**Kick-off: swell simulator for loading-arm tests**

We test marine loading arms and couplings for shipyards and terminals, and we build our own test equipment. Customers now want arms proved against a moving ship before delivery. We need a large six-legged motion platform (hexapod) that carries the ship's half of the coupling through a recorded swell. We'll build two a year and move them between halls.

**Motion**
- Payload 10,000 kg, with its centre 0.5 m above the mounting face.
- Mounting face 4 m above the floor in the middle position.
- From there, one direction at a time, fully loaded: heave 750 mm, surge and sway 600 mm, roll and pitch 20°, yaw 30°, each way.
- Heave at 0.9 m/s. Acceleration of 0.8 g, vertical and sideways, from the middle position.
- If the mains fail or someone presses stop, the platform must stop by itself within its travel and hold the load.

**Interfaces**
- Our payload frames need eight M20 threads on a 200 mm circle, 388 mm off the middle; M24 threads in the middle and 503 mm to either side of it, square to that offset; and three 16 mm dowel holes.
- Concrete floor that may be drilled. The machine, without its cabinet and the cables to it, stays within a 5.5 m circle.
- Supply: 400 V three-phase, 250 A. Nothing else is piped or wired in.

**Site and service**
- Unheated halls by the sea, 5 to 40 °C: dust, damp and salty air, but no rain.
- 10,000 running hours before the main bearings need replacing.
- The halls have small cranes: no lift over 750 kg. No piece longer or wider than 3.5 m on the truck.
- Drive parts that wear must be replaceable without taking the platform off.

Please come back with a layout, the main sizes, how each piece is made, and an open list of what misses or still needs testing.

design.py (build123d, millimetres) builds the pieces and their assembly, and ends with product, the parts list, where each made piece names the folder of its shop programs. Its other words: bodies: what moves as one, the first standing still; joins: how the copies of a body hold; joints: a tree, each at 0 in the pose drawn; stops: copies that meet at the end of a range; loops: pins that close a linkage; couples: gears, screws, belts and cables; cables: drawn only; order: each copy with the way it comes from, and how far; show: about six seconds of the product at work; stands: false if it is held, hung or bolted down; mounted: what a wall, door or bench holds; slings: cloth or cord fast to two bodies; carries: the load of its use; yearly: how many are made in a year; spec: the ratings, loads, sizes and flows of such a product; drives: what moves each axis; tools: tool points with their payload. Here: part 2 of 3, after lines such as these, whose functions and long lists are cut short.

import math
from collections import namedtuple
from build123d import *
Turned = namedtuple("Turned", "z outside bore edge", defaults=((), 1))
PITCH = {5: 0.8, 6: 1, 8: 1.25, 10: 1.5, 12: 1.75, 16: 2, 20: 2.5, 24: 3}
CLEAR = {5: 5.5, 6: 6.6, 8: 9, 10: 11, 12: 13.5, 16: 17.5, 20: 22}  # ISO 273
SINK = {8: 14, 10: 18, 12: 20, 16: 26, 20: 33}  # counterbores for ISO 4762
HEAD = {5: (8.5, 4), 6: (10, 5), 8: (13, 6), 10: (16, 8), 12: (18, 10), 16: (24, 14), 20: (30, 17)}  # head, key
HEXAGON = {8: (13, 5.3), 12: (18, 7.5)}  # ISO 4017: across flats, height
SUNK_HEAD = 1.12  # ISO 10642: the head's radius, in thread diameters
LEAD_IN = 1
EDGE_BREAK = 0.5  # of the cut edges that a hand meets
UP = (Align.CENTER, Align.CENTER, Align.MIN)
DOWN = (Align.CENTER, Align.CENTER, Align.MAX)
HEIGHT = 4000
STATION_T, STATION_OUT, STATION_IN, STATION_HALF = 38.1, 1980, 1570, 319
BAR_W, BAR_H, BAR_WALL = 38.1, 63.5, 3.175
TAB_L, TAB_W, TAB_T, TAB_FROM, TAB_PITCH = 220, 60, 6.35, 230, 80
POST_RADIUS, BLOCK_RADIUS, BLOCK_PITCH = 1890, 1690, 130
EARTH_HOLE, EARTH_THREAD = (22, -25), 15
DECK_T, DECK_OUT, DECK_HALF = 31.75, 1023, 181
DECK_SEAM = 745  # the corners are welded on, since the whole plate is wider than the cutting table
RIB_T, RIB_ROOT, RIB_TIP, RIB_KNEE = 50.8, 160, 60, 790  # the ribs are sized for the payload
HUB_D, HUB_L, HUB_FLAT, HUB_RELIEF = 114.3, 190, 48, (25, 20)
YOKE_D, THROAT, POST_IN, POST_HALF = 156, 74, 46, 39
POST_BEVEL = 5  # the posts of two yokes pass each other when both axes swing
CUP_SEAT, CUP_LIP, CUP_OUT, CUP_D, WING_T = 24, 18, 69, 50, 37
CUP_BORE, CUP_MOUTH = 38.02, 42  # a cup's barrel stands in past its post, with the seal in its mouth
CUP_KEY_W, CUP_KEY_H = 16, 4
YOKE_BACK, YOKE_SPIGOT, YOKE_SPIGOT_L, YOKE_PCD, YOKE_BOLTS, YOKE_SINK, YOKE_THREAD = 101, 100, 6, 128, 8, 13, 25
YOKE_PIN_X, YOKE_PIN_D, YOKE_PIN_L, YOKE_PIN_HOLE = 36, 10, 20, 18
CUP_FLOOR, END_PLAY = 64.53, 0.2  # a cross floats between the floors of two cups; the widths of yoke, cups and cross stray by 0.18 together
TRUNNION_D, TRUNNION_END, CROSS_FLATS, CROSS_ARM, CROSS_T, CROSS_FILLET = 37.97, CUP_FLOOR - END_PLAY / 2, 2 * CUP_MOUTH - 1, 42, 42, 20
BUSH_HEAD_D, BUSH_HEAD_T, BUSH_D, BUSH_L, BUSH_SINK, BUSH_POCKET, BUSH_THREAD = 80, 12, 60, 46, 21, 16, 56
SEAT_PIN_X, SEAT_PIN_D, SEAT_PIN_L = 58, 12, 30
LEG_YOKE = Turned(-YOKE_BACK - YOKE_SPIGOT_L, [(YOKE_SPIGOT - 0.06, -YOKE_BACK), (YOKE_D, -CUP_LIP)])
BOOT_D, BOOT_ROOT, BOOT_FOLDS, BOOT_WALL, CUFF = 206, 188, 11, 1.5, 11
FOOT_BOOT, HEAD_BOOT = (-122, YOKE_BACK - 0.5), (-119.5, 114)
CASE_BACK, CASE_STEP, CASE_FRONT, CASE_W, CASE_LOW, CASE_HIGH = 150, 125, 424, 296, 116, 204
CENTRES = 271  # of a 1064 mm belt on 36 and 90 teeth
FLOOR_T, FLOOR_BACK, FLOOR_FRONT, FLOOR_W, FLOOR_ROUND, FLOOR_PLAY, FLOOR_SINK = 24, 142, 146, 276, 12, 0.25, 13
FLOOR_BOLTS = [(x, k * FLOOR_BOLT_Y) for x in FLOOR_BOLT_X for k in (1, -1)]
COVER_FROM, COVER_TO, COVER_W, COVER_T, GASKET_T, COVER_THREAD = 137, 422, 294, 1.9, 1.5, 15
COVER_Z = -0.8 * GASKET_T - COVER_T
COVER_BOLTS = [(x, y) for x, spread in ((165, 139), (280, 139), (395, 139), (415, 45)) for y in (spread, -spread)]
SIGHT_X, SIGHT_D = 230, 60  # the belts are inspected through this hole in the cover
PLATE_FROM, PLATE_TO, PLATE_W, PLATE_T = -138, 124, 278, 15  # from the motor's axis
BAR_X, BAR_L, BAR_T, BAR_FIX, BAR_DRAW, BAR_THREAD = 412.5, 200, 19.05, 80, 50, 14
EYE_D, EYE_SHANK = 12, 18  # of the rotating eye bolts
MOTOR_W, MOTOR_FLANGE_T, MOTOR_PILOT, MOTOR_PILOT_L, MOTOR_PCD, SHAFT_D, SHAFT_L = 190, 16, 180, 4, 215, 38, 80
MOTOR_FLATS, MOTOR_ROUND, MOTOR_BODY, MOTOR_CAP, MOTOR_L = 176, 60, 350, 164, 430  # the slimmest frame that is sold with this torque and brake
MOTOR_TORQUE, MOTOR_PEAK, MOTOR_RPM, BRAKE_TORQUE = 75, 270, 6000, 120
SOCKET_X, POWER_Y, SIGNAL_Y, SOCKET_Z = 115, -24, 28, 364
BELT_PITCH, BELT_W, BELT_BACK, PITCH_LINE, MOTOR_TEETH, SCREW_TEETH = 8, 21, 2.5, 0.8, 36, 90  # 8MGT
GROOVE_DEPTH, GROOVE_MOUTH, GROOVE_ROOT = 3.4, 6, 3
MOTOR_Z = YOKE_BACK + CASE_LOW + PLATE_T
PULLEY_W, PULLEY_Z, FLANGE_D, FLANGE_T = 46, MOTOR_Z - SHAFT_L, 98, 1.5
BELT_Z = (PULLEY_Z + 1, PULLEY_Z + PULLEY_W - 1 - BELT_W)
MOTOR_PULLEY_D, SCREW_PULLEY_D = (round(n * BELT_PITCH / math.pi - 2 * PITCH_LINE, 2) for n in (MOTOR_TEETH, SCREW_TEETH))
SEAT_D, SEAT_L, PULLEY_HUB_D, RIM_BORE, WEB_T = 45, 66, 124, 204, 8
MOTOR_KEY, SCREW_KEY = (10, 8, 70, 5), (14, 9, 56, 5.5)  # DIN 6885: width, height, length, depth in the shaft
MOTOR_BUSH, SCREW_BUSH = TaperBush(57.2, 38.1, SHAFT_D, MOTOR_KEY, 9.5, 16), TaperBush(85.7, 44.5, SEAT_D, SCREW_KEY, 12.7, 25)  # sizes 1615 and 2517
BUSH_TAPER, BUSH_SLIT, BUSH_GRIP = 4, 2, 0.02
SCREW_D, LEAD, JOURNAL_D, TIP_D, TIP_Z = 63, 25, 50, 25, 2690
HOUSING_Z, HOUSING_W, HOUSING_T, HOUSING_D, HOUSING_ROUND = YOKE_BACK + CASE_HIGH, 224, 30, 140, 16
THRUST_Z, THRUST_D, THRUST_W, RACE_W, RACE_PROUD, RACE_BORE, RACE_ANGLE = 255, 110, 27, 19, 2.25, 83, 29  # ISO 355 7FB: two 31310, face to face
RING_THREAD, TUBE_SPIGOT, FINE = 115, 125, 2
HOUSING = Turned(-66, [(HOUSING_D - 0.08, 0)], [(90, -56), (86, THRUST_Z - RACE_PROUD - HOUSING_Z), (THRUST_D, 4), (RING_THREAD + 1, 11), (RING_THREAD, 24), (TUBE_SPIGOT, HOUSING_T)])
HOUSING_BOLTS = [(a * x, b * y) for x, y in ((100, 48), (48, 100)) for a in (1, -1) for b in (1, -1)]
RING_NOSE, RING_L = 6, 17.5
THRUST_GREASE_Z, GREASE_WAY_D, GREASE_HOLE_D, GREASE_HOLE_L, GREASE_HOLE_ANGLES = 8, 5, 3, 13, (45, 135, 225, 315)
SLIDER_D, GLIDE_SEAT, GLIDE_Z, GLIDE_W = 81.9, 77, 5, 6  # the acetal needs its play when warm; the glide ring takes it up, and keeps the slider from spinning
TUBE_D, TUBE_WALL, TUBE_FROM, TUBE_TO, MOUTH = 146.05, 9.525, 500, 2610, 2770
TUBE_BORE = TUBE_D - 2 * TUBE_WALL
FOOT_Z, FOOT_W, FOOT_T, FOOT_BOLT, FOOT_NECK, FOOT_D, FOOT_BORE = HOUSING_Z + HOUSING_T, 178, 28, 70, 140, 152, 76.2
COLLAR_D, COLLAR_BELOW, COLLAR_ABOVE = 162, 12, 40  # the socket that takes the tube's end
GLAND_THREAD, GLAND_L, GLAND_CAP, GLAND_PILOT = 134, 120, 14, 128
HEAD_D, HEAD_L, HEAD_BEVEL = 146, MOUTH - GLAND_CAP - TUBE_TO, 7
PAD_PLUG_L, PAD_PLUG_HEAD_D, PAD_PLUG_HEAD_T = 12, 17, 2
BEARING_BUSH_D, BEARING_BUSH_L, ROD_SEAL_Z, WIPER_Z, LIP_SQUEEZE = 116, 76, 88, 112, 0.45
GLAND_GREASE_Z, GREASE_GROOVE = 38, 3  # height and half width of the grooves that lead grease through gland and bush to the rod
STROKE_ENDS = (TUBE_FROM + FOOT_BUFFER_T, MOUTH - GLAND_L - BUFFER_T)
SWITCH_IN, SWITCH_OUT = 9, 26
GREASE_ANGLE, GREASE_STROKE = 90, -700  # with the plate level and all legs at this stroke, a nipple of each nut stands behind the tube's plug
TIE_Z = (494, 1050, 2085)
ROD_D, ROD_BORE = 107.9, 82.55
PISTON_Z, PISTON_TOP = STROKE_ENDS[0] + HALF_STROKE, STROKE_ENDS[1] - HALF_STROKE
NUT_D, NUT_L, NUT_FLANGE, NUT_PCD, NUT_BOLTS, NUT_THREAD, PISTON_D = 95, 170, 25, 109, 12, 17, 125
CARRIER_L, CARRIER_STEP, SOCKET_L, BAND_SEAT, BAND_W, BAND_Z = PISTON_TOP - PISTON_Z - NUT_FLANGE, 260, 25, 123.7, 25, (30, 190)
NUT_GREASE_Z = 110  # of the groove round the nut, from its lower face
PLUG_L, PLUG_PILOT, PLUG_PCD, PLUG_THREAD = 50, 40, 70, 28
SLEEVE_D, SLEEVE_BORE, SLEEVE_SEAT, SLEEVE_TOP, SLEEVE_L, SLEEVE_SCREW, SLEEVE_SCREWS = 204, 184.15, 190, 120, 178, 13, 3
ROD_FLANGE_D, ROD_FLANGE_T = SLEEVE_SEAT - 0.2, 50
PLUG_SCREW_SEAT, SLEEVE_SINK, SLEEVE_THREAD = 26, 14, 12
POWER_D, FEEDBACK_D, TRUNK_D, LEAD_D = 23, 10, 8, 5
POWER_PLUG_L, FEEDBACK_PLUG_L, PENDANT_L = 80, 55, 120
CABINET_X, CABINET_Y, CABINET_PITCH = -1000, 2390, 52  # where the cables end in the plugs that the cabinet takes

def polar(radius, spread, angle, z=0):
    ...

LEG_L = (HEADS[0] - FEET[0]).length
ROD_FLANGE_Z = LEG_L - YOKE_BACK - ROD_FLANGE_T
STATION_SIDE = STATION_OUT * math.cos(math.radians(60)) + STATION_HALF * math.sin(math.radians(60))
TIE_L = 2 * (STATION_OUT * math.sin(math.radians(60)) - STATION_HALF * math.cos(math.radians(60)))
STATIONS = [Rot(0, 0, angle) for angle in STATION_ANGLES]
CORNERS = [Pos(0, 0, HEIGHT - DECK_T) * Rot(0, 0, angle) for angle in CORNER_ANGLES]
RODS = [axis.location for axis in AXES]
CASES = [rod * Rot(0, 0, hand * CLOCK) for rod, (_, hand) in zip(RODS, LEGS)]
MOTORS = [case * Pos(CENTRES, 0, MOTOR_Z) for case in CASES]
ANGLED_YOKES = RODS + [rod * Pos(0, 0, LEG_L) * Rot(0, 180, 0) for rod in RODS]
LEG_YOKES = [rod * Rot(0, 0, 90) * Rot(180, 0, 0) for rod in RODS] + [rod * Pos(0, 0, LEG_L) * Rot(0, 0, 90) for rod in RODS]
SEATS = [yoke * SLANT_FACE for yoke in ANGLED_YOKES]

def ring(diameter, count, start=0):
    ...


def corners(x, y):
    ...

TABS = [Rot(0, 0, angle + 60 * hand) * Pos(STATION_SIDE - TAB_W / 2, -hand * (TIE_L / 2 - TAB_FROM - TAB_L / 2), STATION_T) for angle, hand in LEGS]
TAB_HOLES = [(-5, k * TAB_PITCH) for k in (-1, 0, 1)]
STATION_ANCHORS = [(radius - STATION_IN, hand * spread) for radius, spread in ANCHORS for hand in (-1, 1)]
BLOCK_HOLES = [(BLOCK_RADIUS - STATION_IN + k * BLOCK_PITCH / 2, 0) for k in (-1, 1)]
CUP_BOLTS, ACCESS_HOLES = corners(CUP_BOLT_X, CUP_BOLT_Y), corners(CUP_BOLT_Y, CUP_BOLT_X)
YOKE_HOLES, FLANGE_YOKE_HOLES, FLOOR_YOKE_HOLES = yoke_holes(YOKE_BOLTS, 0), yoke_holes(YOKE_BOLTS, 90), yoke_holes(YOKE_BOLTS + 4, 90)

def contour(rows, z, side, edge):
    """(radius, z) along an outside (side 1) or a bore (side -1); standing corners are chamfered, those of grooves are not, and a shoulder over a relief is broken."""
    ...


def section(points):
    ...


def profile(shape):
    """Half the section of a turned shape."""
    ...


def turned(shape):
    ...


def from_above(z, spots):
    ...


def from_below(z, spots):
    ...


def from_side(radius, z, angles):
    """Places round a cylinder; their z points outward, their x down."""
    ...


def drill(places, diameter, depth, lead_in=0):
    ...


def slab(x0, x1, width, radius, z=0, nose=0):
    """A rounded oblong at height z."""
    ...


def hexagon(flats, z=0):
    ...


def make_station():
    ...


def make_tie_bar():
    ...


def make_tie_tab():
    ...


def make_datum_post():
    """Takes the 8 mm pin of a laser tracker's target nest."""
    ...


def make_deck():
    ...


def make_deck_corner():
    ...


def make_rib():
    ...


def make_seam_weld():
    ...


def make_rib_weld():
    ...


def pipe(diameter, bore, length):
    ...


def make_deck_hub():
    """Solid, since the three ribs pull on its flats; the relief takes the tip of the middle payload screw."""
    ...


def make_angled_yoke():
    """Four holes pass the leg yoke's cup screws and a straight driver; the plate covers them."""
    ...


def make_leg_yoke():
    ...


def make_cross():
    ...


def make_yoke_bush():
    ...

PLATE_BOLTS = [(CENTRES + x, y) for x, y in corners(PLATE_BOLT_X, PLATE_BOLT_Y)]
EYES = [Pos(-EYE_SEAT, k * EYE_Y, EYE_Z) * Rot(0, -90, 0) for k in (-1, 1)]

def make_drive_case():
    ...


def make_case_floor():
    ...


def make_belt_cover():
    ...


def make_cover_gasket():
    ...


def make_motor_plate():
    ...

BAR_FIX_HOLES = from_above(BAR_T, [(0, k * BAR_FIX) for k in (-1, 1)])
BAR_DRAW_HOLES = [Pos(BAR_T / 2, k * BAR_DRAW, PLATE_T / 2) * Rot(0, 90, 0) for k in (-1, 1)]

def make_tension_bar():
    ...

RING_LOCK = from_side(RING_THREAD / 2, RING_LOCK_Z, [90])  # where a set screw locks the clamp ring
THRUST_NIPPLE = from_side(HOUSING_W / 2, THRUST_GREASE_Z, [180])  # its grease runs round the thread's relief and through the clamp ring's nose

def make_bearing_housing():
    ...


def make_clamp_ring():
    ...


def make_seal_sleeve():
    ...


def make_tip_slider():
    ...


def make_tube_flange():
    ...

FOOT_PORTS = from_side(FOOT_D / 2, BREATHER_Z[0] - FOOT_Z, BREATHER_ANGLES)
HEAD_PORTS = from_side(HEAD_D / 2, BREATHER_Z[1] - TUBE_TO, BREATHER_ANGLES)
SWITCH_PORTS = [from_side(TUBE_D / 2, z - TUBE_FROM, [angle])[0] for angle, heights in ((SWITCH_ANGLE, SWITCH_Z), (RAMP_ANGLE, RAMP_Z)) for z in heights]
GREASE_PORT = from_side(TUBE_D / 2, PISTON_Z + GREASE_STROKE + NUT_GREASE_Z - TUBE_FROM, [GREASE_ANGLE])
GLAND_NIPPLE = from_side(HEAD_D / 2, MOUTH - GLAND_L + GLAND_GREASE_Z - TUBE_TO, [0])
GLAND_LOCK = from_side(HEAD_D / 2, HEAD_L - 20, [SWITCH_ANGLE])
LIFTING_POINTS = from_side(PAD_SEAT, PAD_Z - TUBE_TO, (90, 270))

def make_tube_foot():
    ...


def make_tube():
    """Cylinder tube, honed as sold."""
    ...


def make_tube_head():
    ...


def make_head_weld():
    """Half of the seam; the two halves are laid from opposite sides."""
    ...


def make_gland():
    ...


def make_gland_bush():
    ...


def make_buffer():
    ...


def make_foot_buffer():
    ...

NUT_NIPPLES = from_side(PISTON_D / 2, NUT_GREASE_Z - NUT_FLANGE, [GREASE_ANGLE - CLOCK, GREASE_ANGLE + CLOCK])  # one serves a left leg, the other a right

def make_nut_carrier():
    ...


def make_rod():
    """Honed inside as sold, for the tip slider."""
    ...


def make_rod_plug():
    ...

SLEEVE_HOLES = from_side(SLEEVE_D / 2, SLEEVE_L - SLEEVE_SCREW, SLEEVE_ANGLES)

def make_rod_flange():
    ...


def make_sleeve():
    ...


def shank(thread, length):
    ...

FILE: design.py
def cap_screw(thread, length):
    head, key = HEAD[thread]
    with BuildPart() as part:
        revolve(section(shank(thread, length) + [(thread / 2, 0), (head / 2, 0), (head / 2, 0.9 * thread), (head / 2 - 0.09 * thread, thread), (0, thread)]), Axis.Z)
        extrude(hexagon(key, 0.45 * thread), thread, mode=Mode.SUBTRACT)
    return part.part


def hex_bolt(thread, length):
    with BuildPart() as part:
        revolve(section(shank(thread, length) + [(thread / 2, 0), (0, 0)]), Axis.Z)
        extrude(hexagon(HEXAGON[thread][0]), HEXAGON[thread][1])
    return part.part


def make_plate_bolt():
    """Its flange bridges the motor plate's slot."""
    with BuildPart() as part:
        revolve(section(shank(12, 35) + [(6, 0), (13, 0), (13, 1.8), (9.5, 3.5), (0, 3.5)]), Axis.Z)
        extrude(hexagon(16, 3.5), 8)
    return part.part


def sunk_screw(thread, length):
    with BuildPart() as part:
        revolve(section(shank(thread, length) + [(thread / 2, (0.5 - SUNK_HEAD) * thread), (SUNK_HEAD * thread, 0), (0, 0)]), Axis.Z)
        extrude(hexagon(2 * thread / 3, -0.44 * thread), thread, mode=Mode.SUBTRACT)
    return part.part


def headless_screw(thread, length, bore=0):
    """A set screw, plug or flush nipple below z = 0."""
    with BuildPart() as part:
        revolve(profile(Turned(-length, [(thread, 0)], [(bore, 0)], 0.6)), Axis.Z)
        extrude(hexagon(thread / 2, -0.39 * thread), thread, mode=Mode.SUBTRACT)
    return part.part


def dowel(diameter, length):
    return turned(Turned(0, [(diameter, length)], (), diameter / 10))


def parallel_key(key, tight=0):
    """Lies along z and stands out toward +x from its seat; a P9 seat in a shaft is narrower by tight."""
    with BuildPart() as part:
        with BuildSketch(Plane.YZ):
            SlotOverall(key[2], key[0] - tight, rotation=90)
        extrude(amount=key[1])
    return part.part


def make_anchor():
    # Stud, washer and nut as one; the 210 mm of stud that are bonded into the floor are left undrawn
    with BuildPart() as part:
        revolve(profile(Turned(-STATION_T, [(24, 0), (50, 4), (24, 36)], (), 0.5)), Axis.Z)
        extrude(hexagon(36, 4), 21)
    return part.part


def make_bar_cap():
    ribs = BAR_WALL - 0.5  # drawn plain over its ribs
    with BuildPart() as part:
        extrude(slab(-BAR_W / 2, BAR_W / 2, BAR_H, 2 * BAR_WALL), 4)
        extrude(slab(ribs - BAR_W / 2, BAR_W / 2 - ribs, BAR_H - 2 * ribs, BAR_WALL), -14)
    return part.part


def make_eye_bolt():
    # The ring turns into the pull on its captive screw; the two are drawn as one
    with BuildPart() as part:
        revolve(section(shank(EYE_D, EYE_SHANK) + [(EYE_D / 2, 0), (15, 0), (15, 4), (10, 10), (0, 10)]), Axis.Z)
        with Locations((0, 0, 28)):
            Torus(21, 6, rotation=(90, 0, 0))
    return part.part


def make_lifting_pad_plug():
    """Keeps a lifting pad's thread clean between lifts."""
    with BuildPart() as part:
        revolve(profile(Turned(-PAD_PLUG_L, [(EYE_D, 0), (PAD_PLUG_HEAD_D, PAD_PLUG_HEAD_T)], (), EDGE_BREAK)), Axis.Z)
        extrude(hexagon(EYE_D / 2, PAD_PLUG_HEAD_T), -EYE_D / 2, mode=Mode.SUBTRACT)
    return part.part


def make_needle_cup():
    """A high-block wing bearing: needles and seal in a cup with two drilled wings and a key."""
    with BuildPart() as part:
        with BuildSketch(Plane.XZ.offset(-POST_IN)):
            Circle(CUP_D / 2)
            with Locations((0, -CUP_SEAT)):
                Rectangle(2 * POST_HALF - 2, WING_T, align=(Align.CENTER, Align.MIN))
                Rectangle(CUP_KEY_W - 0.06, 2 * CUP_KEY_H - 1)
        extrude(amount=POST_IN - CUP_OUT + 0.02)
        chamfer(part.edges().filter_by(Axis.Z).group_by(Axis.Y)[0].group_by(SortBy.LENGTH)[-1], POST_BEVEL - 1)
        with BuildSketch(Plane.XZ.offset(-POST_IN)):
            Circle(CUP_D / 2)
        extrude(amount=POST_IN - CUP_MOUTH)
        drill([Pos(0, CUP_MOUTH) * Rot(90, 0, 0)], CUP_BORE, CUP_FLOOR - CUP_MOUTH, LEAD_IN)
        drill(from_below(-CUP_SEAT, CUP_BOLTS[:2]), CLEAR[10], WING_T)
    return part.part


def make_grease_nipple():
    with BuildPart() as part:
        revolve(section(shank(8, 5.5) + [(4, 2), (0, 2)]), Axis.Z)
        extrude(slab(-4.5, 4.5, 9, 1, 2), 10.5)
        with Locations(Pos(0, 4.5, 9) * Rot(-90, 0, 0)):  # it looks out over a cup, where a grease gun reaches it
            Cone(2.3, 3.25, 9, align=UP)
    return part.part


def boot(span, low_cuff, high_cuff):
    # A ribbed bellows; its zip and the band clamp in the hem of each cuff are left undrawn
    z0, z1 = span[0] + CUFF, span[1] - CUFF
    folds = [((BOOT_D if k % 2 else BOOT_ROOT) / 2, z0 + (z1 - z0) * k / (2 * BOOT_FOLDS)) for k in range(1, 2 * BOOT_FOLDS)]
    low, high = low_cuff / 2, high_cuff / 2
    outside = [(low + BOOT_WALL, span[0]), (low + BOOT_WALL, z0), (BOOT_D / 2 - 4, z0), *folds, (BOOT_D / 2 - 4, z1), (high + BOOT_WALL, z1), (high + BOOT_WALL, span[1])]
    inside = [(low, span[0]), (low, z0 + BOOT_WALL), (BOOT_D / 2 - 5, z0 + BOOT_WALL), *[(r - 2, z) for r, z in folds], (BOOT_D / 2 - 5, z1 - BOOT_WALL), (high, z1 - BOOT_WALL), (high, span[1])]
    with BuildPart() as part:
        revolve(section(outside + inside[::-1]), Axis.Z)
    return part.part


def make_motor():
    """The case of the servo motor, with its windings; brake and encoder lie under the rear cap."""
    with BuildPart() as part:
        extrude(slab(-MOTOR_W / 2, MOTOR_W / 2, MOTOR_W, 19), MOTOR_FLANGE_T)
        Cylinder(MOTOR_PILOT / 2 - 0.02, MOTOR_PILOT_L, align=DOWN)
        revolve(profile(Turned(0, [(150, MOTOR_BODY + 6), (MOTOR_CAP, MOTOR_L - 12), (110, MOTOR_L)], (), 3)), Axis.Z)
        with BuildSketch(Plane.XY.offset(36)):
            RectangleRounded(MOTOR_FLATS, MOTOR_FLATS, MOTOR_ROUND)
            with PolarLocations(MOTOR_PCD / 2, 4, 45):
                Circle(19, mode=Mode.SUBTRACT)
            with PolarLocations(MOTOR_FLATS / 2, 4), GridLocations(0, 48, 1, 2):
                Rectangle(5, 6, mode=Mode.SUBTRACT)
        extrude(amount=MOTOR_BODY - 36)
        with Locations((MOTOR_FLATS / 2, 0, 60)):  # the rating plate
            Box(2, 34, 80, align=UP)
        extrude(slab(45, SOCKET_X + 22, 96, 10, SOCKET_Z + 16), 36)
        for y, diameter in ((POWER_Y, 40), (SIGNAL_Y, 23)):
            with Locations((SOCKET_X, y, SOCKET_Z)):
                Cylinder(diameter / 2, 16, align=UP)
        with Locations((0, 0, MOTOR_L - 12)), PolarLocations(67, 4, 45):
            Cylinder(4.25, 5, align=UP)
        drill(from_above(MOTOR_FLANGE_T, ring(MOTOR_PCD, 4, 45)), CLEAR[12], MOTOR_FLANGE_T)
        revolve(profile(Turned(-MOTOR_PILOT_L, [(45.1, 49.9), (94, 310.1), (35.1, 362), (138, 384), (16, 392), (42, 416)], (), 0)), Axis.Z, mode=Mode.SUBTRACT)
    return part.part


MOTOR_KEY_SEAT = Pos(SHAFT_D / 2 - MOTOR_KEY[3], 0, 3 - SHAFT_L + MOTOR_KEY[2] / 2)
SCREW_KEY_SEAT = Pos(SEAT_D / 2 - SCREW_KEY[3], 0, 2 + SCREW_KEY[2] / 2)


def make_motor_rotor():
    """Shaft, magnets, brake disc and encoder hub."""
    key = MOTOR_KEY_SEAT * parallel_key(MOTOR_KEY, 0.03)
    with BuildPart() as part:
        revolve(profile(Turned(-SHAFT_L, [(SHAFT_D, 0), (45, 50), (92, 310), (35, 368), (135, 378), (15, 396), (40, 412)], (), 0.5)), Axis.Z)
        add(key, mode=Mode.SUBTRACT)
    return part.part


def bush_cone(bush, length, mode):
    """A taper bush's cone and its two screws, which lie half in the hub."""
    Cone(bush.diameter / 2, bush.diameter / 2 - length * math.tan(math.radians(BUSH_TAPER)), length, align=UP, mode=mode)
    with PolarLocations(bush.diameter / 2, 2, 90):
        Cylinder(bush.screw_d / 2, bush.screw_l, align=UP, mode=mode)


def taper_bush(bush):
    """Its screws draw it into the pulley's cone, which closes it on the shaft."""
    width, height, _, sunk = bush.key
    with BuildPart() as part:
        bush_cone(bush, bush.length, Mode.ADD)
        drill([Pos(0, 0, bush.length)], bush.shaft - BUSH_GRIP, bush.length, LEAD_IN)
        with BuildSketch():
            Rectangle(bush.shaft / 2 + height - sunk + 0.3, width, align=(Align.MIN, Align.CENTER))
            Rectangle(bush.diameter, BUSH_SLIT, align=(Align.MAX, Align.CENTER))
        extrude(amount=bush.length, mode=Mode.SUBTRACT)
        with BuildSketch(), PolarLocations(bush.diameter / 2, 2, 90):
            RegularPolygon(bush.screw_d / 4, 6, major_radius=False)
        extrude(amount=bush.screw_d / 2, mode=Mode.SUBTRACT)
    return part.part


def toothed_wheel(diameter, teeth):
    # The pulleys are bought with the belt maker's curved tooth form; their flanks are drawn straight
    with BuildPart() as part:
        with BuildSketch():
            Circle(diameter / 2)
            with PolarLocations(diameter / 2, teeth):
                Polygon((0, -GROOVE_MOUTH / 2), (0, GROOVE_MOUTH / 2), (-GROOVE_DEPTH, GROOVE_ROOT / 2), (-GROOVE_DEPTH, -GROOVE_ROOT / 2), align=None, mode=Mode.SUBTRACT)
        extrude(amount=PULLEY_W)
    return part.part


def make_motor_pulley():
    wheel = toothed_wheel(MOTOR_PULLEY_D, MOTOR_TEETH)
    with BuildPart() as part:
        add(wheel)
        with BuildSketch(Plane.XY.offset(-FLANGE_T), Plane.XY.offset(PULLEY_W)):
            Circle(FLANGE_D / 2)
            Circle(FLANGE_D / 2 - 12, mode=Mode.SUBTRACT)
        extrude(amount=FLANGE_T)
        bush_cone(MOTOR_BUSH, PULLEY_W, Mode.SUBTRACT)
    return part.part


def make_screw_pulley():
    wheel = toothed_wheel(SCREW_PULLEY_D, SCREW_TEETH)
    with BuildPart() as part:
        add(wheel)
        with BuildSketch(Plane.XY, Plane.XY.offset((PULLEY_W + WEB_T) / 2)):
            Circle(RIM_BORE / 2)
            Circle(PULLEY_HUB_D / 2, mode=Mode.SUBTRACT)
        extrude(amount=(PULLEY_W - WEB_T) / 2, mode=Mode.SUBTRACT)
        bush_cone(SCREW_BUSH, PULLEY_W, Mode.SUBTRACT)
    return part.part


def make_sight_plug():
    return turned(Turned(-2.5, [(SIGHT_D + 8, 0), (SIGHT_D, COVER_T), (SIGHT_D + 1.5, COVER_T + 3)], [(0, 0), (SIGHT_D - 6, COVER_T + 3)], 0.5))


def round_plug(thread, length, cable):
    """A keyed plug whose nut takes the socket's thread at z = 0; the cable leaves toward -z."""
    return turned(Turned(-length, [(cable + 8, 14 - length), (thread - 2, -14), (thread + 5, 14)], [(0, 0), (thread, 14)]))


def make_belt():
    # The belt's back; its teeth are left undrawn
    with BuildPart() as part:
        with BuildSketch():
            for back, mode in ((BELT_BACK, Mode.ADD), (0.02, Mode.SUBTRACT)):
                large, small = SCREW_PULLEY_D / 2 + back, MOTOR_PULLEY_D / 2 + back
                wrap = math.degrees(math.acos((large - small) / CENTRES))
                a, b = polar(large, 0, wrap), polar(small, 0, wrap) + Vector(CENTRES, 0)
                with BuildLine():
                    ThreePointArc(a, (-large, 0), (a.X, -a.Y))
                    Line((a.X, -a.Y), (b.X, -b.Y))
                    ThreePointArc((b.X, -b.Y), (CENTRES + small, 0), b)
                    Line(b, a)
                make_face(mode=mode)
        extrude(amount=BELT_W)
    return part.part


LOCKNUT_Z, LOCKNUT_T = THRUST_Z - 18 - 16, 16


def make_ball_screw():
    # Drawn at its outside diameter, without the ball track
    key = SCREW_KEY_SEAT * parallel_key(SCREW_KEY, 0.03)
    rows = [(SEAT_D, PULLEY_Z + SEAT_L), (JOURNAL_D, THRUST_Z + 2 * THRUST_W), (SCREW_D, TIP_Z - 6), (31, TIP_Z), (TIP_D, TIP_Z + 15), (23.9, TIP_Z + 16.3), (TIP_D, TIP_Z + 21)]
    with BuildPart() as part:
        revolve(profile(Turned(0, [(d, z - PULLEY_Z) for d, z in rows], (), 0.5)), Axis.Z)
        add(key, mode=Mode.SUBTRACT)
    return part.part


def make_ball_nut():
    """A groove round its body leads grease to the hole into the ball track."""
    body = [(NUT_D - 0.05, NUT_GREASE_Z - GREASE_GROOVE), (NUT_D - 3, NUT_GREASE_Z + GREASE_GROOVE), (NUT_D - 0.05, NUT_L)]
    with BuildPart() as part:
        revolve(profile(Turned(0, [(PISTON_D, NUT_FLANGE), *body], [(SCREW_D + 0.1, NUT_L)], 0.5)), Axis.Z)
        drill(from_side(NUT_D / 2, NUT_GREASE_Z, [GREASE_ANGLE]), GREASE_WAY_D, NUT_D / 2)
        drill(from_below(0, ring(NUT_PCD, NUT_BOLTS)), CLEAR[8], NUT_FLANGE)
        drill(from_below(0, ring(NUT_PCD, NUT_BOLTS)), SINK[8], 9)
    return part.part


def raceway(z, play=0):
    """A point on the cone of a thrust bearing's outer ring."""
    return RACE_BORE / 2 - play + (z + RACE_PROUD) * math.tan(math.radians(RACE_ANGLE)), z


def make_thrust_inner():
    # The inner ring with its rollers as one band; the interference of the k5 journal is drawn in its bore
    with BuildPart() as part:
        revolve(profile(Turned(0, [(68, THRUST_W - 6), (82, THRUST_W)], [(JOURNAL_D - 0.02, THRUST_W)])), Axis.Z)
        revolve(section([(32, 6), raceway(0.5, 0.03), raceway(16, 0.03), (39, 23), (32, 23)]), Axis.Z)
    return part.part


def make_thrust_outer():
    back, front = -RACE_PROUD, RACE_W - RACE_PROUD
    with BuildPart() as part:
        revolve(section([*contour([(THRUST_D, front)], back, 1, LEAD_IN), raceway(front), raceway(back)]), Axis.Z)
    return part.part


def make_locknut():
    with BuildPart() as part:
        revolve(profile(Turned(0, [(75, LOCKNUT_T)], [(JOURNAL_D, LOCKNUT_T)])), Axis.Z)
        with PolarLocations(37.5, 4):
            Box(6, 7, LOCKNUT_T, align=UP, mode=Mode.SUBTRACT)
    return part.part


def lip_seal(bore, diameter, width, flare=0):
    """A U section that opens toward -z, drawn free: its inner lip stands into the shaft, and a flared outer lip into its groove."""
    r0, r1 = bore / 2, diameter / 2
    with BuildPart() as part:
        revolve(section([(r0 - LIP_SQUEEZE, 0), (r0 + 1.5, 0), (r0 + 2.5, width / 2), (r1 - 2.5, width / 2), (r1 - 1.5, 0), (r1 + flare, 0),
                         (r1 + flare, 3), (r1, width), (r0 + 0.5, width), (r0 - LIP_SQUEEZE, 3)]), Axis.Z)
    return part.part


def circlip(diameter, bore, thickness, gap):
    with BuildPart() as part:
        with BuildSketch():
            Circle(diameter / 2)
            Circle(bore / 2, mode=Mode.SUBTRACT)
            Rectangle(diameter, gap, align=(Align.MIN, Align.CENTER), mode=Mode.SUBTRACT)
        extrude(amount=thickness)
    return part.part


def make_breather():
    """An elbow with a sintered filter that hangs down."""
    with BuildPart() as part:
        revolve(section(shank(12, 8) + [(6, 0), (0, 0)]), Axis.Z)
        extrude(hexagon(16), 21)
        with Locations(Pos(0, 0, 12) * Rot(0, 90, 0)):
            Cylinder(5.5, 22, align=UP)
        with Locations(Pos(20, 0, 12) * Rot(0, 90, 0)):
            Cylinder(8.5, 42, align=UP)
    return part.part


def make_limit_switch():
    with BuildPart() as part:
        revolve(profile(Turned(-SWITCH_IN, [(12, SWITCH_OUT)], (), 0.5)), Axis.Z)
        extrude(hexagon(17), 4)
    return part.part


def make_switch_plug():
    """Angled M12 plug; its lead leaves toward +x."""
    with BuildPart() as part:
        revolve(profile(Turned(-8, [(15, 16)], [(12, 0), (0, 16)], 0.5)), Axis.Z)
        with Locations(Pos(0, 0, 9) * Rot(0, 90, 0)):
            Cone(6, 4.5, 36, align=UP)
    return part.part


BLOCK_PORTS = [Pos(x, k * 13, 52) * Rot(0, 0, 90 * k) for k in (-1, 1) for x in (-39, -13, 13, 39)]

def make_junction_block():
    with BuildPart() as part:
        extrude(slab(-BLOCK_PITCH / 2 - 9, BLOCK_PITCH / 2 + 9, 54, 6), 8)
        extrude(slab(-52, 52, 54, 6), 42)
        with Locations(*BLOCK_PORTS):
            Cylinder(6, 10, align=DOWN)
        with Locations(Pos(-52, 16, 28) * Rot(0, -90, 0)):
            Cylinder(8, 18, align=UP)
        drill(from_above(8, [(k * BLOCK_PITCH / 2, 0) for k in (-1, 1)]), CLEAR[5], 8)
    return part.part


def make_earth_terminal():
    """Its lead leaves toward -x."""
    with BuildPart() as part:
        revolve(section(shank(8, 12) + [(4, 0), (8, 0), (8, 3.5), (0, 3.5)]), Axis.Z)
        extrude(hexagon(13, 3.5), 5.3)
        extrude(slab(-18, 0, 8, 1), 2.5)
        with Locations(Pos(-14, 0, 4.7) * Rot(0, -90, 0)):
            Cylinder(4.5, 20, align=UP)
    return part.part


def make_stop_button():
    """The set-up pendant: a stop button and a hold-to-run button."""
    with BuildPart() as part:
        extrude(slab(-36, 36, PENDANT_L, 8), 54)
        with Locations((0, -28, 54)):
            Cylinder(12, 18, align=UP)
        with Locations((0, -28, 72)):
            Cylinder(20, 14, align=UP)
        fillet(part.edges().sort_by(Axis.Z)[-1], 6)
        with Locations((0, 28, 54)):
            Cylinder(14, 10, align=UP)
        with Locations(Pos(0, PENDANT_L / 2, 16) * Rot(-90, 0, 0)):
            Cylinder(9, 20, align=UP)
    return part.part


def cable_tie(diameter):
    """Round the tube and the switch leads that run down its -x side."""
    with BuildPart() as part:
        with BuildSketch():
            for wall, mode in ((1.5, Mode.ADD), (0, Mode.SUBTRACT)):
                large, small, apart = diameter / 2 + wall, 6 * LEAD_D + wall, diameter / 2 - 4.5 * LEAD_D
                wrap = 180 - math.degrees(math.acos((large - small) / apart))
                a, b = polar(large, 0, wrap), polar(small, 0, wrap) - Vector(apart, 0)
                with BuildLine():
                    ThreePointArc((a.X, -a.Y), (large, 0), a)
                    Line(a, b)
                    ThreePointArc(b, (-apart - small, 0), (b.X, -b.Y))
                    Line((b.X, -b.Y), (a.X, -a.Y))
                make_face(mode=mode)
        extrude(amount=9)
    return part.part


def along(frames, z):
    return [frame * Pos(0, 0, z) for frame in frames]


def within(frames, places):
    return [frame * place for frame in frames for place in places]


def placed(places, piece):
    return [place * piece for place in places]


PLATES = within(STATIONS, [Pos(STATION_IN, 0)])
BARS = within(STATIONS, [Rot(0, 0, 60) * Pos(STATION_SIDE + BAR_W / 2, 0, BAR_H / 2)])
BAR_ENDS = within(BARS, [Pos(0, k * TIE_L / 2) * Rot(-90 * k, 0, 0) for k in (-1, 1)])
BLOCKS = within(STATIONS, [Pos(BLOCK_RADIUS, 0, STATION_T)])
EARTHS = within(PLATES, from_above(STATION_T, [EARTH_HOLE]))
BOXES = along(CASES, YOKE_BACK)
YOKES = ANGLED_YOKES + LEG_YOKES
HALVES = [Rot(0, 0, 0), Rot(0, 0, 180)]
CUPS = within(YOKES, HALVES)
BUSHES = within(SEATS, [Pos(0, 0, DECK_T) * Rot(180, 0, 0)])
BREATHERS = within(CASES, within([Pos(0, 0, FOOT_Z)], FOOT_PORTS) + within([Pos(0, 0, TUBE_TO)], HEAD_PORTS))
SWITCHES = within(along(CASES, TUBE_FROM), SWITCH_PORTS)
LIFTING_PADS = within(along(CASES, TUBE_TO), LIFTING_POINTS)
SLEEVES = along(RODS, LEG_L - SLEEVE_TOP - SLEEVE_L)
TENSION_BARS = within(BOXES, [Pos(BAR_X, 0, CASE_LOW)])
SEAMS = within(CORNERS, [Pos(DECK_SEAM, 0)])
RIBS = within(CORNERS, [Pos(HUB_FLAT, RIB_T / 2) * Rot(90, 0, 0)])
YOKE_SCREWS = from_above(-THROAT - YOKE_SINK, YOKE_HOLES)
THRUST_BEARINGS = within(CASES, from_above(THRUST_Z, [(0, 0)]) + from_below(THRUST_Z + 2 * THRUST_W, [(0, 0)]))
LEG_NIPPLES = within(CASES, [Pos(0, 0, HOUSING_Z) * THRUST_NIPPLE[0], Pos(0, 0, TUBE_TO) * GLAND_NIPPLE[0] * Rot(0, 0, -90)])
CARRIER_NIPPLES = within(along(RODS, PISTON_Z + NUT_FLANGE), along(NUT_NIPPLES, -0.5))
REAR_BARS = (Rot(0, 0, 150), Rot(0, 0, 30))
STOP_BUTTON = REAR_BARS[1] * Pos(1100, -640)


def floor_plug(row, length, diameter):
    return Pos(CABINET_X - length, CABINET_Y + (row - 7.5) * CABINET_PITCH, diameter / 2) * Rot(0, -90, 0)


POWER_ENDS = [floor_plug(row, POWER_PLUG_L, 45) for row in (0, 2, 5, 7, 10, 12)]
SIGNAL_ENDS = [floor_plug(row, FEEDBACK_PLUG_L, 28) for row in (1, 3, 6, 8, 11, 13, 4, 9, 14, 15)]

if __name__ == "__main__":
    assembly = Compound(children=[
        *placed(PLATES, make_station()),  # Station
        *placed(within(PLATES, from_above(STATION_T, STATION_ANCHORS)), make_anchor()),  # Anchor
        *placed(BARS, make_tie_bar()),  # Tie bar
        *placed(TABS, make_tie_tab()),  # Tie tab
        *placed(BAR_ENDS, make_bar_cap()),  # Bar cap
        *placed(within(TABS, from_above(TAB_T, TAB_HOLES)), hex_bolt(12, 30)),  # Tab bolt
        *placed(within(STATIONS, [Pos(POST_RADIUS, 0, STATION_T)]), make_datum_post()),  # Datum post
        *placed(BLOCKS, make_junction_block()),  # Junction block
        *placed(within(PLATES, from_above(STATION_T + 8, BLOCK_HOLES)), cap_screw(5, 16)),  # Block screw
        *placed(EARTHS, make_earth_terminal()),  # Earth terminal
        STOP_BUTTON * make_stop_button(),  # Stop button-1
        Pos(0, 0, HEIGHT - DECK_T) * make_deck(),  # Deck-1
        *placed(SEAMS, make_deck_corner()),  # Deck corner
        *placed(within(SEAMS, from_above(0, [(0, 0)]) + from_below(DECK_T, [(0, 0)])), make_seam_weld()),  # Seam weld
        *placed(RIBS, make_rib()),  # Rib
        *placed(within(RIBS, from_above(0, [(0, -RIB_ROOT / 2)]) + from_below(RIB_T, [(0, -RIB_ROOT / 2)])), make_rib_weld()),  # Rib weld
        Pos(0, 0, HEIGHT - DECK_T - HUB_L) * make_deck_hub(),  # Deck hub-1
        *placed(ANGLED_YOKES, make_angled_yoke()),  # Angled yoke
        *placed(BUSHES, make_yoke_bush()),  # Yoke bush
        *placed(within(BUSHES, from_below(BUSH_SINK, [(0, 0)])), cap_screw(20, 60)),  # Bush screw
        *placed(within(SEATS, [Pos(SEAT_PIN_X, 0, -SEAT_PIN_L / 2)]), dowel(SEAT_PIN_D, SEAT_PIN_L)),  # Seat dowel
        *placed(ANGLED_YOKES, make_cross()),  # Cross
        *placed(along(ANGLED_YOKES, CROSS_T / 2) + LEG_NIPPLES, make_grease_nipple()),  # Grease nipple
        *placed(CUPS, make_needle_cup()),  # Needle cup
        *placed(within(YOKES, from_above(WING_T - CUP_SEAT, CUP_BOLTS)), cap_screw(10, 50)),  # Cup screw
        *placed(LEG_YOKES, make_leg_yoke()),  # Leg yoke
        *placed(within(LEG_YOKES, [Pos(YOKE_PIN_X, 0, LEG_YOKE.z - YOKE_PIN_L / 2)]), dowel(YOKE_PIN_D, YOKE_PIN_L)),  # Yoke dowel
        *placed(RODS, boot(FOOT_BOOT, YOKE_D, YOKE_D)),  # Foot boot
        *placed(along(RODS, LEG_L), boot(HEAD_BOOT, ROD_FLANGE_D, YOKE_D)),  # Head boot
        *placed(BOXES, make_drive_case()),  # Drive case
        *placed(BOXES, make_case_floor()),  # Case floor
        *placed(within(LEG_YOKES[:6], YOKE_SCREWS), cap_screw(12, 35)),  # Foot yoke screw
        *placed(within(BOXES, from_below(FLOOR_SINK, FLOOR_BOLTS)), cap_screw(12, 30)),  # Floor screw
        *placed(along(BOXES, -GASKET_T), make_cover_gasket()),  # Cover gasket
        *placed(along(BOXES, COVER_Z), make_belt_cover()),  # Belt cover
        *placed(within(BOXES, [Pos(SIGHT_X, 0, COVER_Z)]), make_sight_plug()),  # Sight plug
        *placed(within(BOXES, from_below(COVER_Z, COVER_BOLTS)), cap_screw(6, 16)),  # Cover screw
        *placed(within(BOXES, EYES), make_eye_bolt()),  # Eye bolt
        *placed(along(MOTORS, -PLATE_T), make_motor_plate()),  # Motor plate
        *placed(within(CASES, from_above(MOTOR_Z, PLATE_BOLTS)), make_plate_bolt()),  # Plate bolt
        *placed(TENSION_BARS, make_tension_bar()),  # Tension bar
        *placed(within(TENSION_BARS, BAR_FIX_HOLES), cap_screw(8, 30)),  # Bar screw
        *placed(within(TENSION_BARS, BAR_DRAW_HOLES), hex_bolt(8, 40)),  # Draw bolt
        *placed(MOTORS, make_motor()),  # Motor
        *placed(MOTORS, make_motor_rotor()),  # Motor rotor
        *placed(within(MOTORS, from_above(MOTOR_FLANGE_T, ring(MOTOR_PCD, 4, 45))), cap_screw(12, 30)),  # Motor screw
        *placed(within(MOTORS, [Pos(SOCKET_X, POWER_Y, SOCKET_Z)]) + POWER_ENDS, round_plug(40, POWER_PLUG_L, POWER_D)),  # Power plug
        *placed(within(MOTORS, [Pos(SOCKET_X, SIGNAL_Y, SOCKET_Z)]) + SIGNAL_ENDS, round_plug(23, FEEDBACK_PLUG_L, FEEDBACK_D)),  # Feedback plug
        *placed(within(MOTORS, [MOTOR_KEY_SEAT]), parallel_key(MOTOR_KEY)),  # Motor key
        *placed(along(MOTORS, -SHAFT_L), make_motor_pulley()),  # Motor pulley
        *placed(along(MOTORS, -SHAFT_L), taper_bush(MOTOR_BUSH)),  # Motor taper bush
        *placed(within(CASES, [Pos(0, 0, z) for z in BELT_Z]), make_belt()),  # Belt
        *placed(along(CASES, PULLEY_Z), make_screw_pulley()),  # Screw pulley
        *placed(along(CASES, PULLEY_Z), taper_bush(SCREW_BUSH)),  # Screw taper bush
        *placed(within(along(CASES, PULLEY_Z), [SCREW_KEY_SEAT]), parallel_key(SCREW_KEY)),  # Screw key
        *placed(along(CASES, PULLEY_Z), make_ball_screw()),  # Ball screw
        *placed(along(CASES, LOCKNUT_Z), make_locknut()),  # Locknut
        *placed(along(CASES, LOCKNUT_Z + LOCKNUT_T), make_seal_sleeve()),  # Seal sleeve
        *placed(within(CASES, [Pos(0, 0, HOUSING_Z + HOUSING.z + 10) * Rot(180, 0, 0)]), lip_seal(65, 90.3, 10)),  # Shaft seal
        *placed(THRUST_BEARINGS, make_thrust_inner()),  # Thrust bearing inner
        *placed(THRUST_BEARINGS, make_thrust_outer()),  # Thrust bearing outer
        *placed(along(CASES, HOUSING_Z), make_bearing_housing()),  # Bearing housing
        *placed(along(CASES, THRUST_Z + 2 * THRUST_W + RACE_PROUD), make_clamp_ring()),  # Clamp ring
        *placed(within(CASES, from_above(FOOT_Z, HOUSING_BOLTS)), cap_screw(12, 55)),  # Housing screw
        *placed(along(CASES, TIP_Z), turned(Turned(0, [(33.6, 4), (44, 11), (33.6, 15)], [(TIP_D - 0.015, 15)], 0.5))),  # Tip bearing inner
        *placed(along(CASES, TIP_Z), turned(Turned(0, [(52, 15)], [(36, 3.95), (44.08, 11.05), (36, 15)], 0.5))),  # Tip bearing outer
        *placed(along(CASES, TIP_Z + 15.05), circlip(31, 23.9, 1.2, 3)),  # Circlip
        *placed(along(CASES, TIP_Z - 2.07), circlip(54.96, 46, 2, 12)),  # Bore circlip
        *placed(along(CASES, TIP_Z), make_tip_slider()),  # Tip slider
        *placed(along(CASES, TIP_Z + GLIDE_Z + 0.2), turned(Turned(0, [(ROD_BORE + 0.7, GLIDE_W - 0.4)], [(GLIDE_SEAT, GLIDE_W - 0.4)], 1.6))),  # Glide ring
        *placed(along(CASES, FOOT_Z), make_tube_flange()),  # Tube flange
        *placed(within(CASES, from_above(FOOT_Z + FOOT_T, corners(FOOT_BOLT, FOOT_BOLT))), cap_screw(16, 55)),  # Flange screw
        *placed(along(CASES, FOOT_Z), make_tube_foot()),  # Tube foot
        *placed(along(CASES, TUBE_FROM), make_tube()),  # Tube
        *placed(along(CASES, TUBE_TO), make_tube_head()),  # Tube head
        *placed(LIFTING_PADS, make_lifting_pad_plug()),  # Lifting pad plug
        *placed(within(along(CASES, TUBE_TO), HALVES), make_head_weld()),  # Head weld
        *placed(along(CASES, MOUTH - GLAND_L), make_gland()),  # Gland
        *placed(along(CASES, MOUTH - GLAND_L), make_gland_bush()),  # Gland bush
        *placed(along(CASES, MOUTH - GLAND_L + ROD_SEAL_Z + 0.5), lip_seal(ROD_D, 120, 9.5, LIP_SQUEEZE)),  # Rod seal
        *placed(within(CASES, [Pos(0, 0, MOUTH) * Rot(180, 0, 0)]), lip_seal(ROD_D, 121.3, GLAND_L - WIPER_Z)),  # Wiper
        *placed(along(CASES, STROKE_ENDS[1]), make_buffer()),  # Buffer
        *placed(along(CASES, TUBE_FROM), make_foot_buffer()),  # Foot buffer
        *placed(BREATHERS, make_breather()),  # Breather
        *placed(within(along(CASES, TUBE_FROM), along(GREASE_PORT, -0.5)), headless_screw(12, 8)),  # Grease plug
        *placed(within(CASES, [Pos(0, 0, HOUSING_Z) * along(RING_LOCK, 6)[0], Pos(0, 0, TUBE_TO) * GLAND_LOCK[0]]), headless_screw(6, 6)),  # Set screw
        *placed(SWITCHES, make_limit_switch()),  # Limit switch
        *placed(along(SWITCHES, SWITCH_OUT) + within(BLOCKS, BLOCK_PORTS), make_switch_plug()),  # Switch plug
        *placed(along(CASES, TIE_Z[0]), cable_tie(COLLAR_D)),  # Foot tie
        *placed(within(CASES, [Pos(0, 0, z) for z in TIE_Z[1:]]), cable_tie(TUBE_D)),  # Cable tie
        *placed(along(RODS, PISTON_Z), make_ball_nut()),  # Ball nut
        *placed(within(RODS, from_below(PISTON_Z + 9, ring(NUT_PCD, NUT_BOLTS))), cap_screw(8, 30)),  # Nut screw
        *placed(along(RODS, PISTON_Z + NUT_FLANGE), make_nut_carrier()),  # Nut carrier
        *placed(within(RODS, [Pos(0, 0, PISTON_Z + NUT_FLANGE + z + 0.1) for z in BAND_Z]), pipe(TUBE_BORE - 0.3, BAND_SEAT, BAND_W - 0.2)),  # Guide band
        *placed(CARRIER_NIPPLES, headless_screw(8, 8, 2)),  # Nut nipple
        *placed(along(RODS, PISTON_TOP - SOCKET_L), make_rod()),  # Rod
        *placed(along(RODS, ROD_FLANGE_Z - PLUG_L), make_rod_plug()),  # Rod plug
        *placed(along(RODS, ROD_FLANGE_Z), make_rod_flange()),  # Rod flange
        *placed(within(RODS, from_above(ROD_FLANGE_Z + PLUG_SCREW_SEAT, ring(PLUG_PCD, 4, 45))), cap_screw(16, 50)),  # Plug screw
        *placed(within(LEG_YOKES[6:], YOKE_SCREWS), cap_screw(12, 35)),  # Head yoke screw
        *placed(SLEEVES, make_sleeve()),  # Sleeve
        *placed(along(within(SLEEVES, SLEEVE_HOLES), 6 * SUNK_HEAD - SLEEVE_SINK / 2), sunk_screw(6, 16)),  # Sleeve screw
    ])

# ---- Parts list
BLUE, GREY, PALE, WHITE, BRIGHT, BLACKENED = "#2230c4 paint", "#a4a4a6 paint", "#c4c7c8 paint", "#f2f0ea paint", "zinc steel", "blackened steel"
S355, ALLOY, C45, ALUMINIUM = "structural steel S355", "alloy steel 42CrMo4", "steel C45", "aluminium 6061-T6"
MADE = {
    "Station": (S355, PALE), "Tie bar": (S355, WHITE), "Tie tab": (S355, WHITE), "Datum post": ("stainless steel 303", "stainless steel"),
    "Deck": (S355, GREY), "Deck corner": (S355, GREY), "Rib": (S355, GREY), "Deck hub": (S355, GREY),
    "Angled yoke": (ALLOY, BRIGHT), "Leg yoke": (ALLOY, BRIGHT), "Cross": ("case-hardening steel 16MnCr5", "steel"), "Yoke bush": (ALLOY, BRIGHT),
    "Drive case": ("ductile iron", BLUE), "Case floor": (S355, BLUE), "Belt cover": ("steel DC01", BLUE), "Cover gasket": ("rubber NBR", "black rubber"),
    "Motor plate": (S355, BRIGHT), "Tension bar": (S355, BLUE),
    "Bearing housing": (S355, BLUE), "Clamp ring": (C45, BLACKENED), "Seal sleeve": (ALLOY, "steel"), "Tip slider": ("acetal (POM)", "white plastic"),
    "Tube flange": (S355, BLUE), "Tube foot": (S355, BLUE), "Tube": (S355, BLUE), "Tube head": (S355, BLUE), "Gland": (C45, BLUE),
    "Gland bush": ("phosphor bronze", "bronze"), "Buffer": ("rubber NBR", "#8a3a22 rubber"), "Foot buffer": ("rubber NBR", "#8a3a22 rubber"),
    "Nut carrier": (S355, "steel"), "Rod": (S355, "chrome"), "Rod plug": (S355, "chrome"), "Rod flange": (C45, BRIGHT), "Sleeve": (ALUMINIUM, "aluminium"),
}
# Socket screws are of class 12.9. Every screw and fine thread goes in with medium thread locker; the case floor, the housing, the tube flange and the gland are bedded in flange sealant.
STANDARD = {
    "Tab bolt": "ISO4017 M12x30", "Block screw": "ISO4762 M5x16", "Bush screw": "ISO4762 M20x60", "Seat dowel": "ISO2338 12x30", "Yoke dowel": "ISO2338 10x20",
    "Cup screw": "ISO4762 M10x50", "Foot yoke screw": "ISO4762 M12x35", "Head yoke screw": "ISO4762 M12x35",
    "Floor screw": "ISO4762 M12x30", "Cover screw": "ISO4762 M6x16", "Bar screw": "ISO4762 M8x30",
    "Draw bolt": "ISO4017 M8x40", "Motor screw": "ISO4762 M12x30", "Housing screw": "ISO4762 M12x55",
    "Flange screw": "ISO4762 M16x55", "Nut screw": "ISO4762 M8x30", "Set screw": "ISO4026 M6x6", "Plug screw": "ISO4762 M16x50", "Sleeve screw": "ISO10642 M6x16",
}
ZINC_FLAKED = ("Bush screw", "Sleeve screw", "Motor screw")


def thread(male, diameter, pitch, place, length):
    """A thread that runs from a place toward its -z."""
    return {"male": male, "d": diameter, "pitch": pitch, "from": place.position, "to": (place * Pos(0, 0, -length)).position}


def unit(name, material, finish, grams, *threads, **more):
    return {"bought": name, "material": material, "finish": finish, "grams": grams, "threads": list(threads), **more}


SERVO = (f"brushless servo motor, {MOTOR_W} frame, 400 V, {MOTOR_TORQUE} N m at standstill, {MOTOR_PEAK} N m peak, {MOTOR_RPM} rpm at most, "
         f"with 24 V spring brake {BRAKE_TORQUE} N m, winding probe and safety-rated multiturn absolute encoder")
BALL_SCREW = "ball screw 63 x 25 with preloaded nut; its round flange and the shaft ends are machined to order"
THRUST = "tapered roller bearing 31310, 50 x 110 x 29.25"
SMALL_PULLEY = f"flanged steel belt pulley 8MGT, {MOTOR_TEETH} teeth, with split taper clamping bush 1615 x {SHAFT_D} and its two screws, 485 N m"
LARGE_PULLEY = f"steel belt pulley 8MGT, {SCREW_TEETH} teeth, with split taper clamping bush 2517 x {SEAT_D} and its two screws, 1300 N m"
FILLER = "MAG filler ISO 14341 G 46 4 M21 4Si1"

FLIP = Rot(180, 0, 0)
TURNED_THREADS = {
    "Station": [thread(False, 16, 2, Pos(POST_RADIUS - STATION_IN, 0, STATION_T), STATION_T)], "Datum post": [thread(True, 16, 2, Pos(0, 0, -4), 18)],
    "Bearing housing": [thread(False, RING_THREAD, FINE, Pos(0, 0, 24), 13)], "Clamp ring": [thread(True, RING_THREAD, FINE, Pos(0, 0, RING_L), RING_L - RING_NOSE)],
    "Tube head": [thread(False, GLAND_THREAD, FINE, Pos(0, 0, HEAD_L), 36)], "Gland": [thread(True, GLAND_THREAD, FINE, Pos(0, 0, 100), 28)],
}
UNITS = {
    "Motor": unit(SERVO, "aluminium", "black paint", 37000, thread(True, 40, 1.5, Pos(SOCKET_X, POWER_Y, SOCKET_Z + 16), 16), thread(True, 23, 1, Pos(SOCKET_X, SIGNAL_Y, SOCKET_Z + 16), 16)),
    "Motor rotor": unit(SERVO, "steel", "steel", 16700),
    "Motor pulley": unit(SMALL_PULLEY, "steel", BLACKENED, 1300),
    "Motor taper bush": unit(SMALL_PULLEY, "steel", "steel", 340),
    "Screw pulley": unit(LARGE_PULLEY, "steel", BLACKENED, 6100),
    "Screw taper bush": unit(LARGE_PULLEY, "steel", "steel", 1300),
    "Power plug": unit("keyed M40 servo power plug, 4 power and 4 signal poles, 630 V 75 A", "zinc", "nickel", 380, thread(False, 40, 1.5, Pos(0, 0, 14), 14)),
    "Feedback plug": unit("keyed M23 signal plug, 17 poles", "zinc", "nickel", 120, thread(False, 23, 1, Pos(0, 0, 14), 14)),
    "Belt": unit("toothed belt 8MGT-1064-21, polyurethane with carbon cord, from a matched pair", "TPU", "black rubber", 105),
    "Ball screw": unit(BALL_SCREW, "steel", "steel", 55000, thread(True, JOURNAL_D, 1.5, Pos(0, 0, LOCKNUT_Z + LOCKNUT_T + 4 - PULLEY_Z), 23)),
    "Ball nut": unit(BALL_SCREW, "steel", "steel", 6000),
    "Thrust bearing inner": unit(THRUST, "steel", "steel", 780),
    "Thrust bearing outer": unit(THRUST, "steel", "steel", 400),
    "Tip bearing inner": unit("sealed deep groove ball bearing 25 x 52 x 15", "steel", "steel", 65),
    "Tip bearing outer": unit("sealed deep groove ball bearing 25 x 52 x 15", "steel", "steel", 65),
    "Stop button": unit("hand pendant with emergency stop button, two normally closed contacts, and hold-to-run button, 24 V 3 A", "PC", "#e8c81e plastic", 260),
    "Locknut": unit("precision locknut M50 x 1.5 with three locking pins", "steel", BLACKENED, 290, thread(False, JOURNAL_D, 1.5, FLIP, LOCKNUT_T)),
    "Shaft seal": unit("radial shaft seal 65 x 90 x 10", "rubber NBR", "black rubber", 40),
    "Rod seal": unit("double-lip rod seal for a 4.25 inch rod", "rubber NBR", "black rubber", 20),
    "Wiper": unit("press-in wiper for a 4.25 inch rod", "rubber NBR", "black rubber", 30),
    "Glide ring": unit("PTFE-faced rubber glide ring for a 3.25 inch bore", "rubber NBR", "black rubber", 4),
    "Sight plug": unit("rubber blanking plug for a 60 mm hole", "rubber NBR", "black rubber", 15),
    "Seam weld": unit(f"{FILLER}, laid in a corner's seam and ground flush", S355, GREY, 560),
    "Rib weld": unit(f"{FILLER}, laid in a rib's root", S355, GREY, 360),
    "Head weld": unit(f"{FILLER}, laid round the tube's head and ground flush", S355, BLUE, 43),
    "Guide band": unit("split guide band, bronze-filled PTFE, 25 x 1.5", "PTFE", "#c9b46a plastic", 45, flexible=True),
    "Circlip": unit("circlip DIN 471 25 x 1.2", "spring steel", BLACKENED, 2, flexible=True),
    "Bore circlip": unit("circlip DIN 472 52 x 2", "spring steel", BLACKENED, 8, flexible=True),
    "Motor key": unit("parallel key DIN 6885 A 10 x 8 x 70", "steel", "steel", 43),
    "Screw key": unit("parallel key DIN 6885 A 14 x 9 x 56", "steel", "steel", 52),
    "Needle cup": unit("sealed high-block wing-type needle cup for a 38 mm trunnion, full complement of 2.5 x 17.8 needles, 89 kN static", "steel", "steel", 330),
    "Grease nipple": unit("grease nipple DIN 71412 C M8 x 1", "steel", BRIGHT, 5, thread(True, 8, 1, Pos(), 5.5)),
    "Foot boot": unit("zipped bellows of rubber-coated fabric, cuffs 156 and 156, each with its band clamp", "fabric", "black rubber", 450),
    "Head boot": unit("zipped bellows of rubber-coated fabric, cuffs 190 and 156, each with its band clamp", "fabric", "black rubber", 475),
    "Plate bolt": unit("hexagon flange bolt DIN 6921 M12 x 35", "steel", BLUE, 55, thread(True, 12, 1.75, Pos(), 35)),
    "Nut nipple": unit("flush grease nipple M8 x 1 with ball check", "steel", BRIGHT, 2, thread(True, 8, 1, Pos(), 8)),
    "Grease plug": unit("socket plug DIN 906 M12 x 1.5", "steel", BLUE, 5, thread(True, 12, 1.5, Pos(), 8)),
    "Earth terminal": unit("earthing screw M8 with captive toothed washer and ring lug for 16 mm2", "steel", BRIGHT, 22, thread(True, 8, 1.25, Pos(), 12)),
    "Eye bolt": unit(f"rotating eye bolt M{EYE_D} x {EYE_SHANK}, EN 1677-1, working load 750 kg in any direction", "steel", BLUE, 180, thread(True, EYE_D, PITCH[EYE_D], Pos(), EYE_SHANK)),
    "Lifting pad plug": unit(f"flat-headed thread protection plug M{EYE_D} x {PAD_PLUG_L}", "PA6", "#2230c4 plastic", 2, thread(True, EYE_D, PITCH[EYE_D], Pos(), PAD_PLUG_L)),
    "Breather": unit("swivel elbow M12 x 1.5 with sintered breather filter", "brass", "nickel", 70, thread(True, 12, 1.5, Pos(), 8)),
    "Limit switch": unit("inductive proximity sensor M12 x 1, 24 V, 4 mm range, with lock nut", "brass", "nickel", 25, thread(True, 12, 1, Pos(), SWITCH_IN), thread(True, 12, 1, Pos(0, 0, SWITCH_OUT), 10)),
    "Switch plug": unit("keyed angled M12 sensor plug, 4 poles", "TPU", "#e8781e plastic", 15, thread(False, 12, 1, Pos(), 8)),
    "Junction block": unit("sensor junction block, 8 x M12, 24 V, with trunk lead", "PA6", "dark grey plastic", 260, *[thread(True, 12, 1, port, 10) for port in BLOCK_PORTS]),
    "Cable tie": unit("cable tie 9 wide, 530 long", "PA6", "black plastic", 7, flexible=True),
    "Foot tie": unit("cable tie 9 wide, 610 long", "PA6", "black plastic", 7, flexible=True),
    "Anchor": unit("bonded floor anchor M24 with washer and nut", "steel", BRIGHT, 420),
    "Bar cap": unit("ribbed soft end plug for 2.5 x 1.5 inch tube", "TPE", "white plastic", 20),
}


# ---- Bodies, joins, joints and order
def copies(piece, index, count=1):
    """The copies of a piece that belong to one leg, joint or station."""
    return [f"{piece}-{index * count + k + 1}" for k in range(count)]

def kit(index, *pieces):
    return [copy for piece in pieces for copy in (copies(piece, index) if isinstance(piece, str) else copies(piece[0], index, piece[1]))]


def way(place, local=(0, 0, 1)):
    return (place * Pos(*local)).position - place.position


def put(names, direction=None, travel=0):
    return {"put": names, "from": direction, "travel": travel} if direction else {"put": names}


def angled_side(joint):
    return kit(joint, "Angled yoke", "Yoke bush", "Bush screw", "Seat dowel", ("Needle cup", 2), ("Cup screw", 4))


def leg_side(joint):
    return kit(joint, "Leg yoke", "Yoke dowel") + kit(12 + joint, ("Needle cup", 2), ("Cup screw", 4))


# A leg gives 42 kN steadily and 150 kN at peak, and its brake holds 75 kN with no help from friction.
# With 10 t aboard, centred 0.5 m above the plate, it carries 20 kN at rest (36 N m at the motor), 35 kN at 40 degrees of yaw, 39 kN at 28 degrees of tilt,
# and 42 kN at 800 mm of surge or at 450 mm with 20 degrees (50 kN if the centre is 1 m up); the furthest shift that the strokes allow asks 66 kN.
# What turns has 0.031 kg m2 at the motor: a swell of 800 mm at 1 m/s takes 41 N m rms, 1 g of heave 250 N m, and 0.9 g sideways the whole peak.
# The six strokes aren't free of one another: the controller keeps the plate within 800 mm of shift and 40 degrees of tilt and of yaw, well short of the singular pose
# at 90 degrees of yaw, and refuses any pose in which the entered payload would put over 60 kN on a standing leg.
# From 1 m/s the brake alone, with 40 ms to close, stops a leg in 170 mm going in (290 mm under 42 kN) and in 120 mm going out, short of the buffers.
# These take a leg at creep speed, 0.1 m/s and 80 J, and the foot buffers carry the parked machine.
# A thrust bearing (C 131 kN, Y 0.72) lasts 17,000 hours at a mean 23 kN and 720 rpm, the belts' pull included.
RATIO = SCREW_TEETH / MOTOR_TEETH
NEWTONS_PER_NM = RATIO * 2 * math.pi / (LEAD / 1000) * 0.9 * 0.98  # screw and belt efficiencies
ABOVE = Vector(0, 0, 1)
ON_THE_FLOOR = ["Stop button-1", *copies("Power plug", 1, 6), *copies("Feedback plug", 0, 16)[6:]]
bodies = {"base": [], "platform": ["Deck-1", "Deck hub-1", *copies("Deck corner", 0, 3), *copies("Rib", 0, 3), *copies("Seam weld", 0, 6), *copies("Rib weld", 0, 6)]}
joins, joints, loops, couples, stops, drives, slings, order = [], [], [], [], [], [], [], []

for j, (angled, straight) in enumerate(zip(ANGLED_YOKES, LEG_YOKES)):
    joins += [[*kit(j, "Seat dowel", "Angled yoke"), "press"], [*kit(j, "Yoke dowel", "Leg yoke"), "press"]]
    order.append({"group": f"joint {j + 1}", "steps": [
        put(kit(j, "Cross")), put(kit(j, "Grease nipple"), way(angled), 20),
        *[put([f"Needle cup-{k + 1}"], way(CUPS[k], (0, 1, 0)), 30) for k in (2 * j, 2 * j + 1, 2 * j + 24, 2 * j + 25)],
        put(kit(j, "Angled yoke"), -way(angled), 30), put(copies("Cup screw", j, 4), way(angled), 70), put(kit(j, "Seat dowel"), way(SEATS[j]), 30)]})
    order.append({"group": f"fork {j + 1}", "steps": [put(kit(j, "Leg yoke")), put(kit(j, "Yoke dowel"), -way(straight), 30)]})
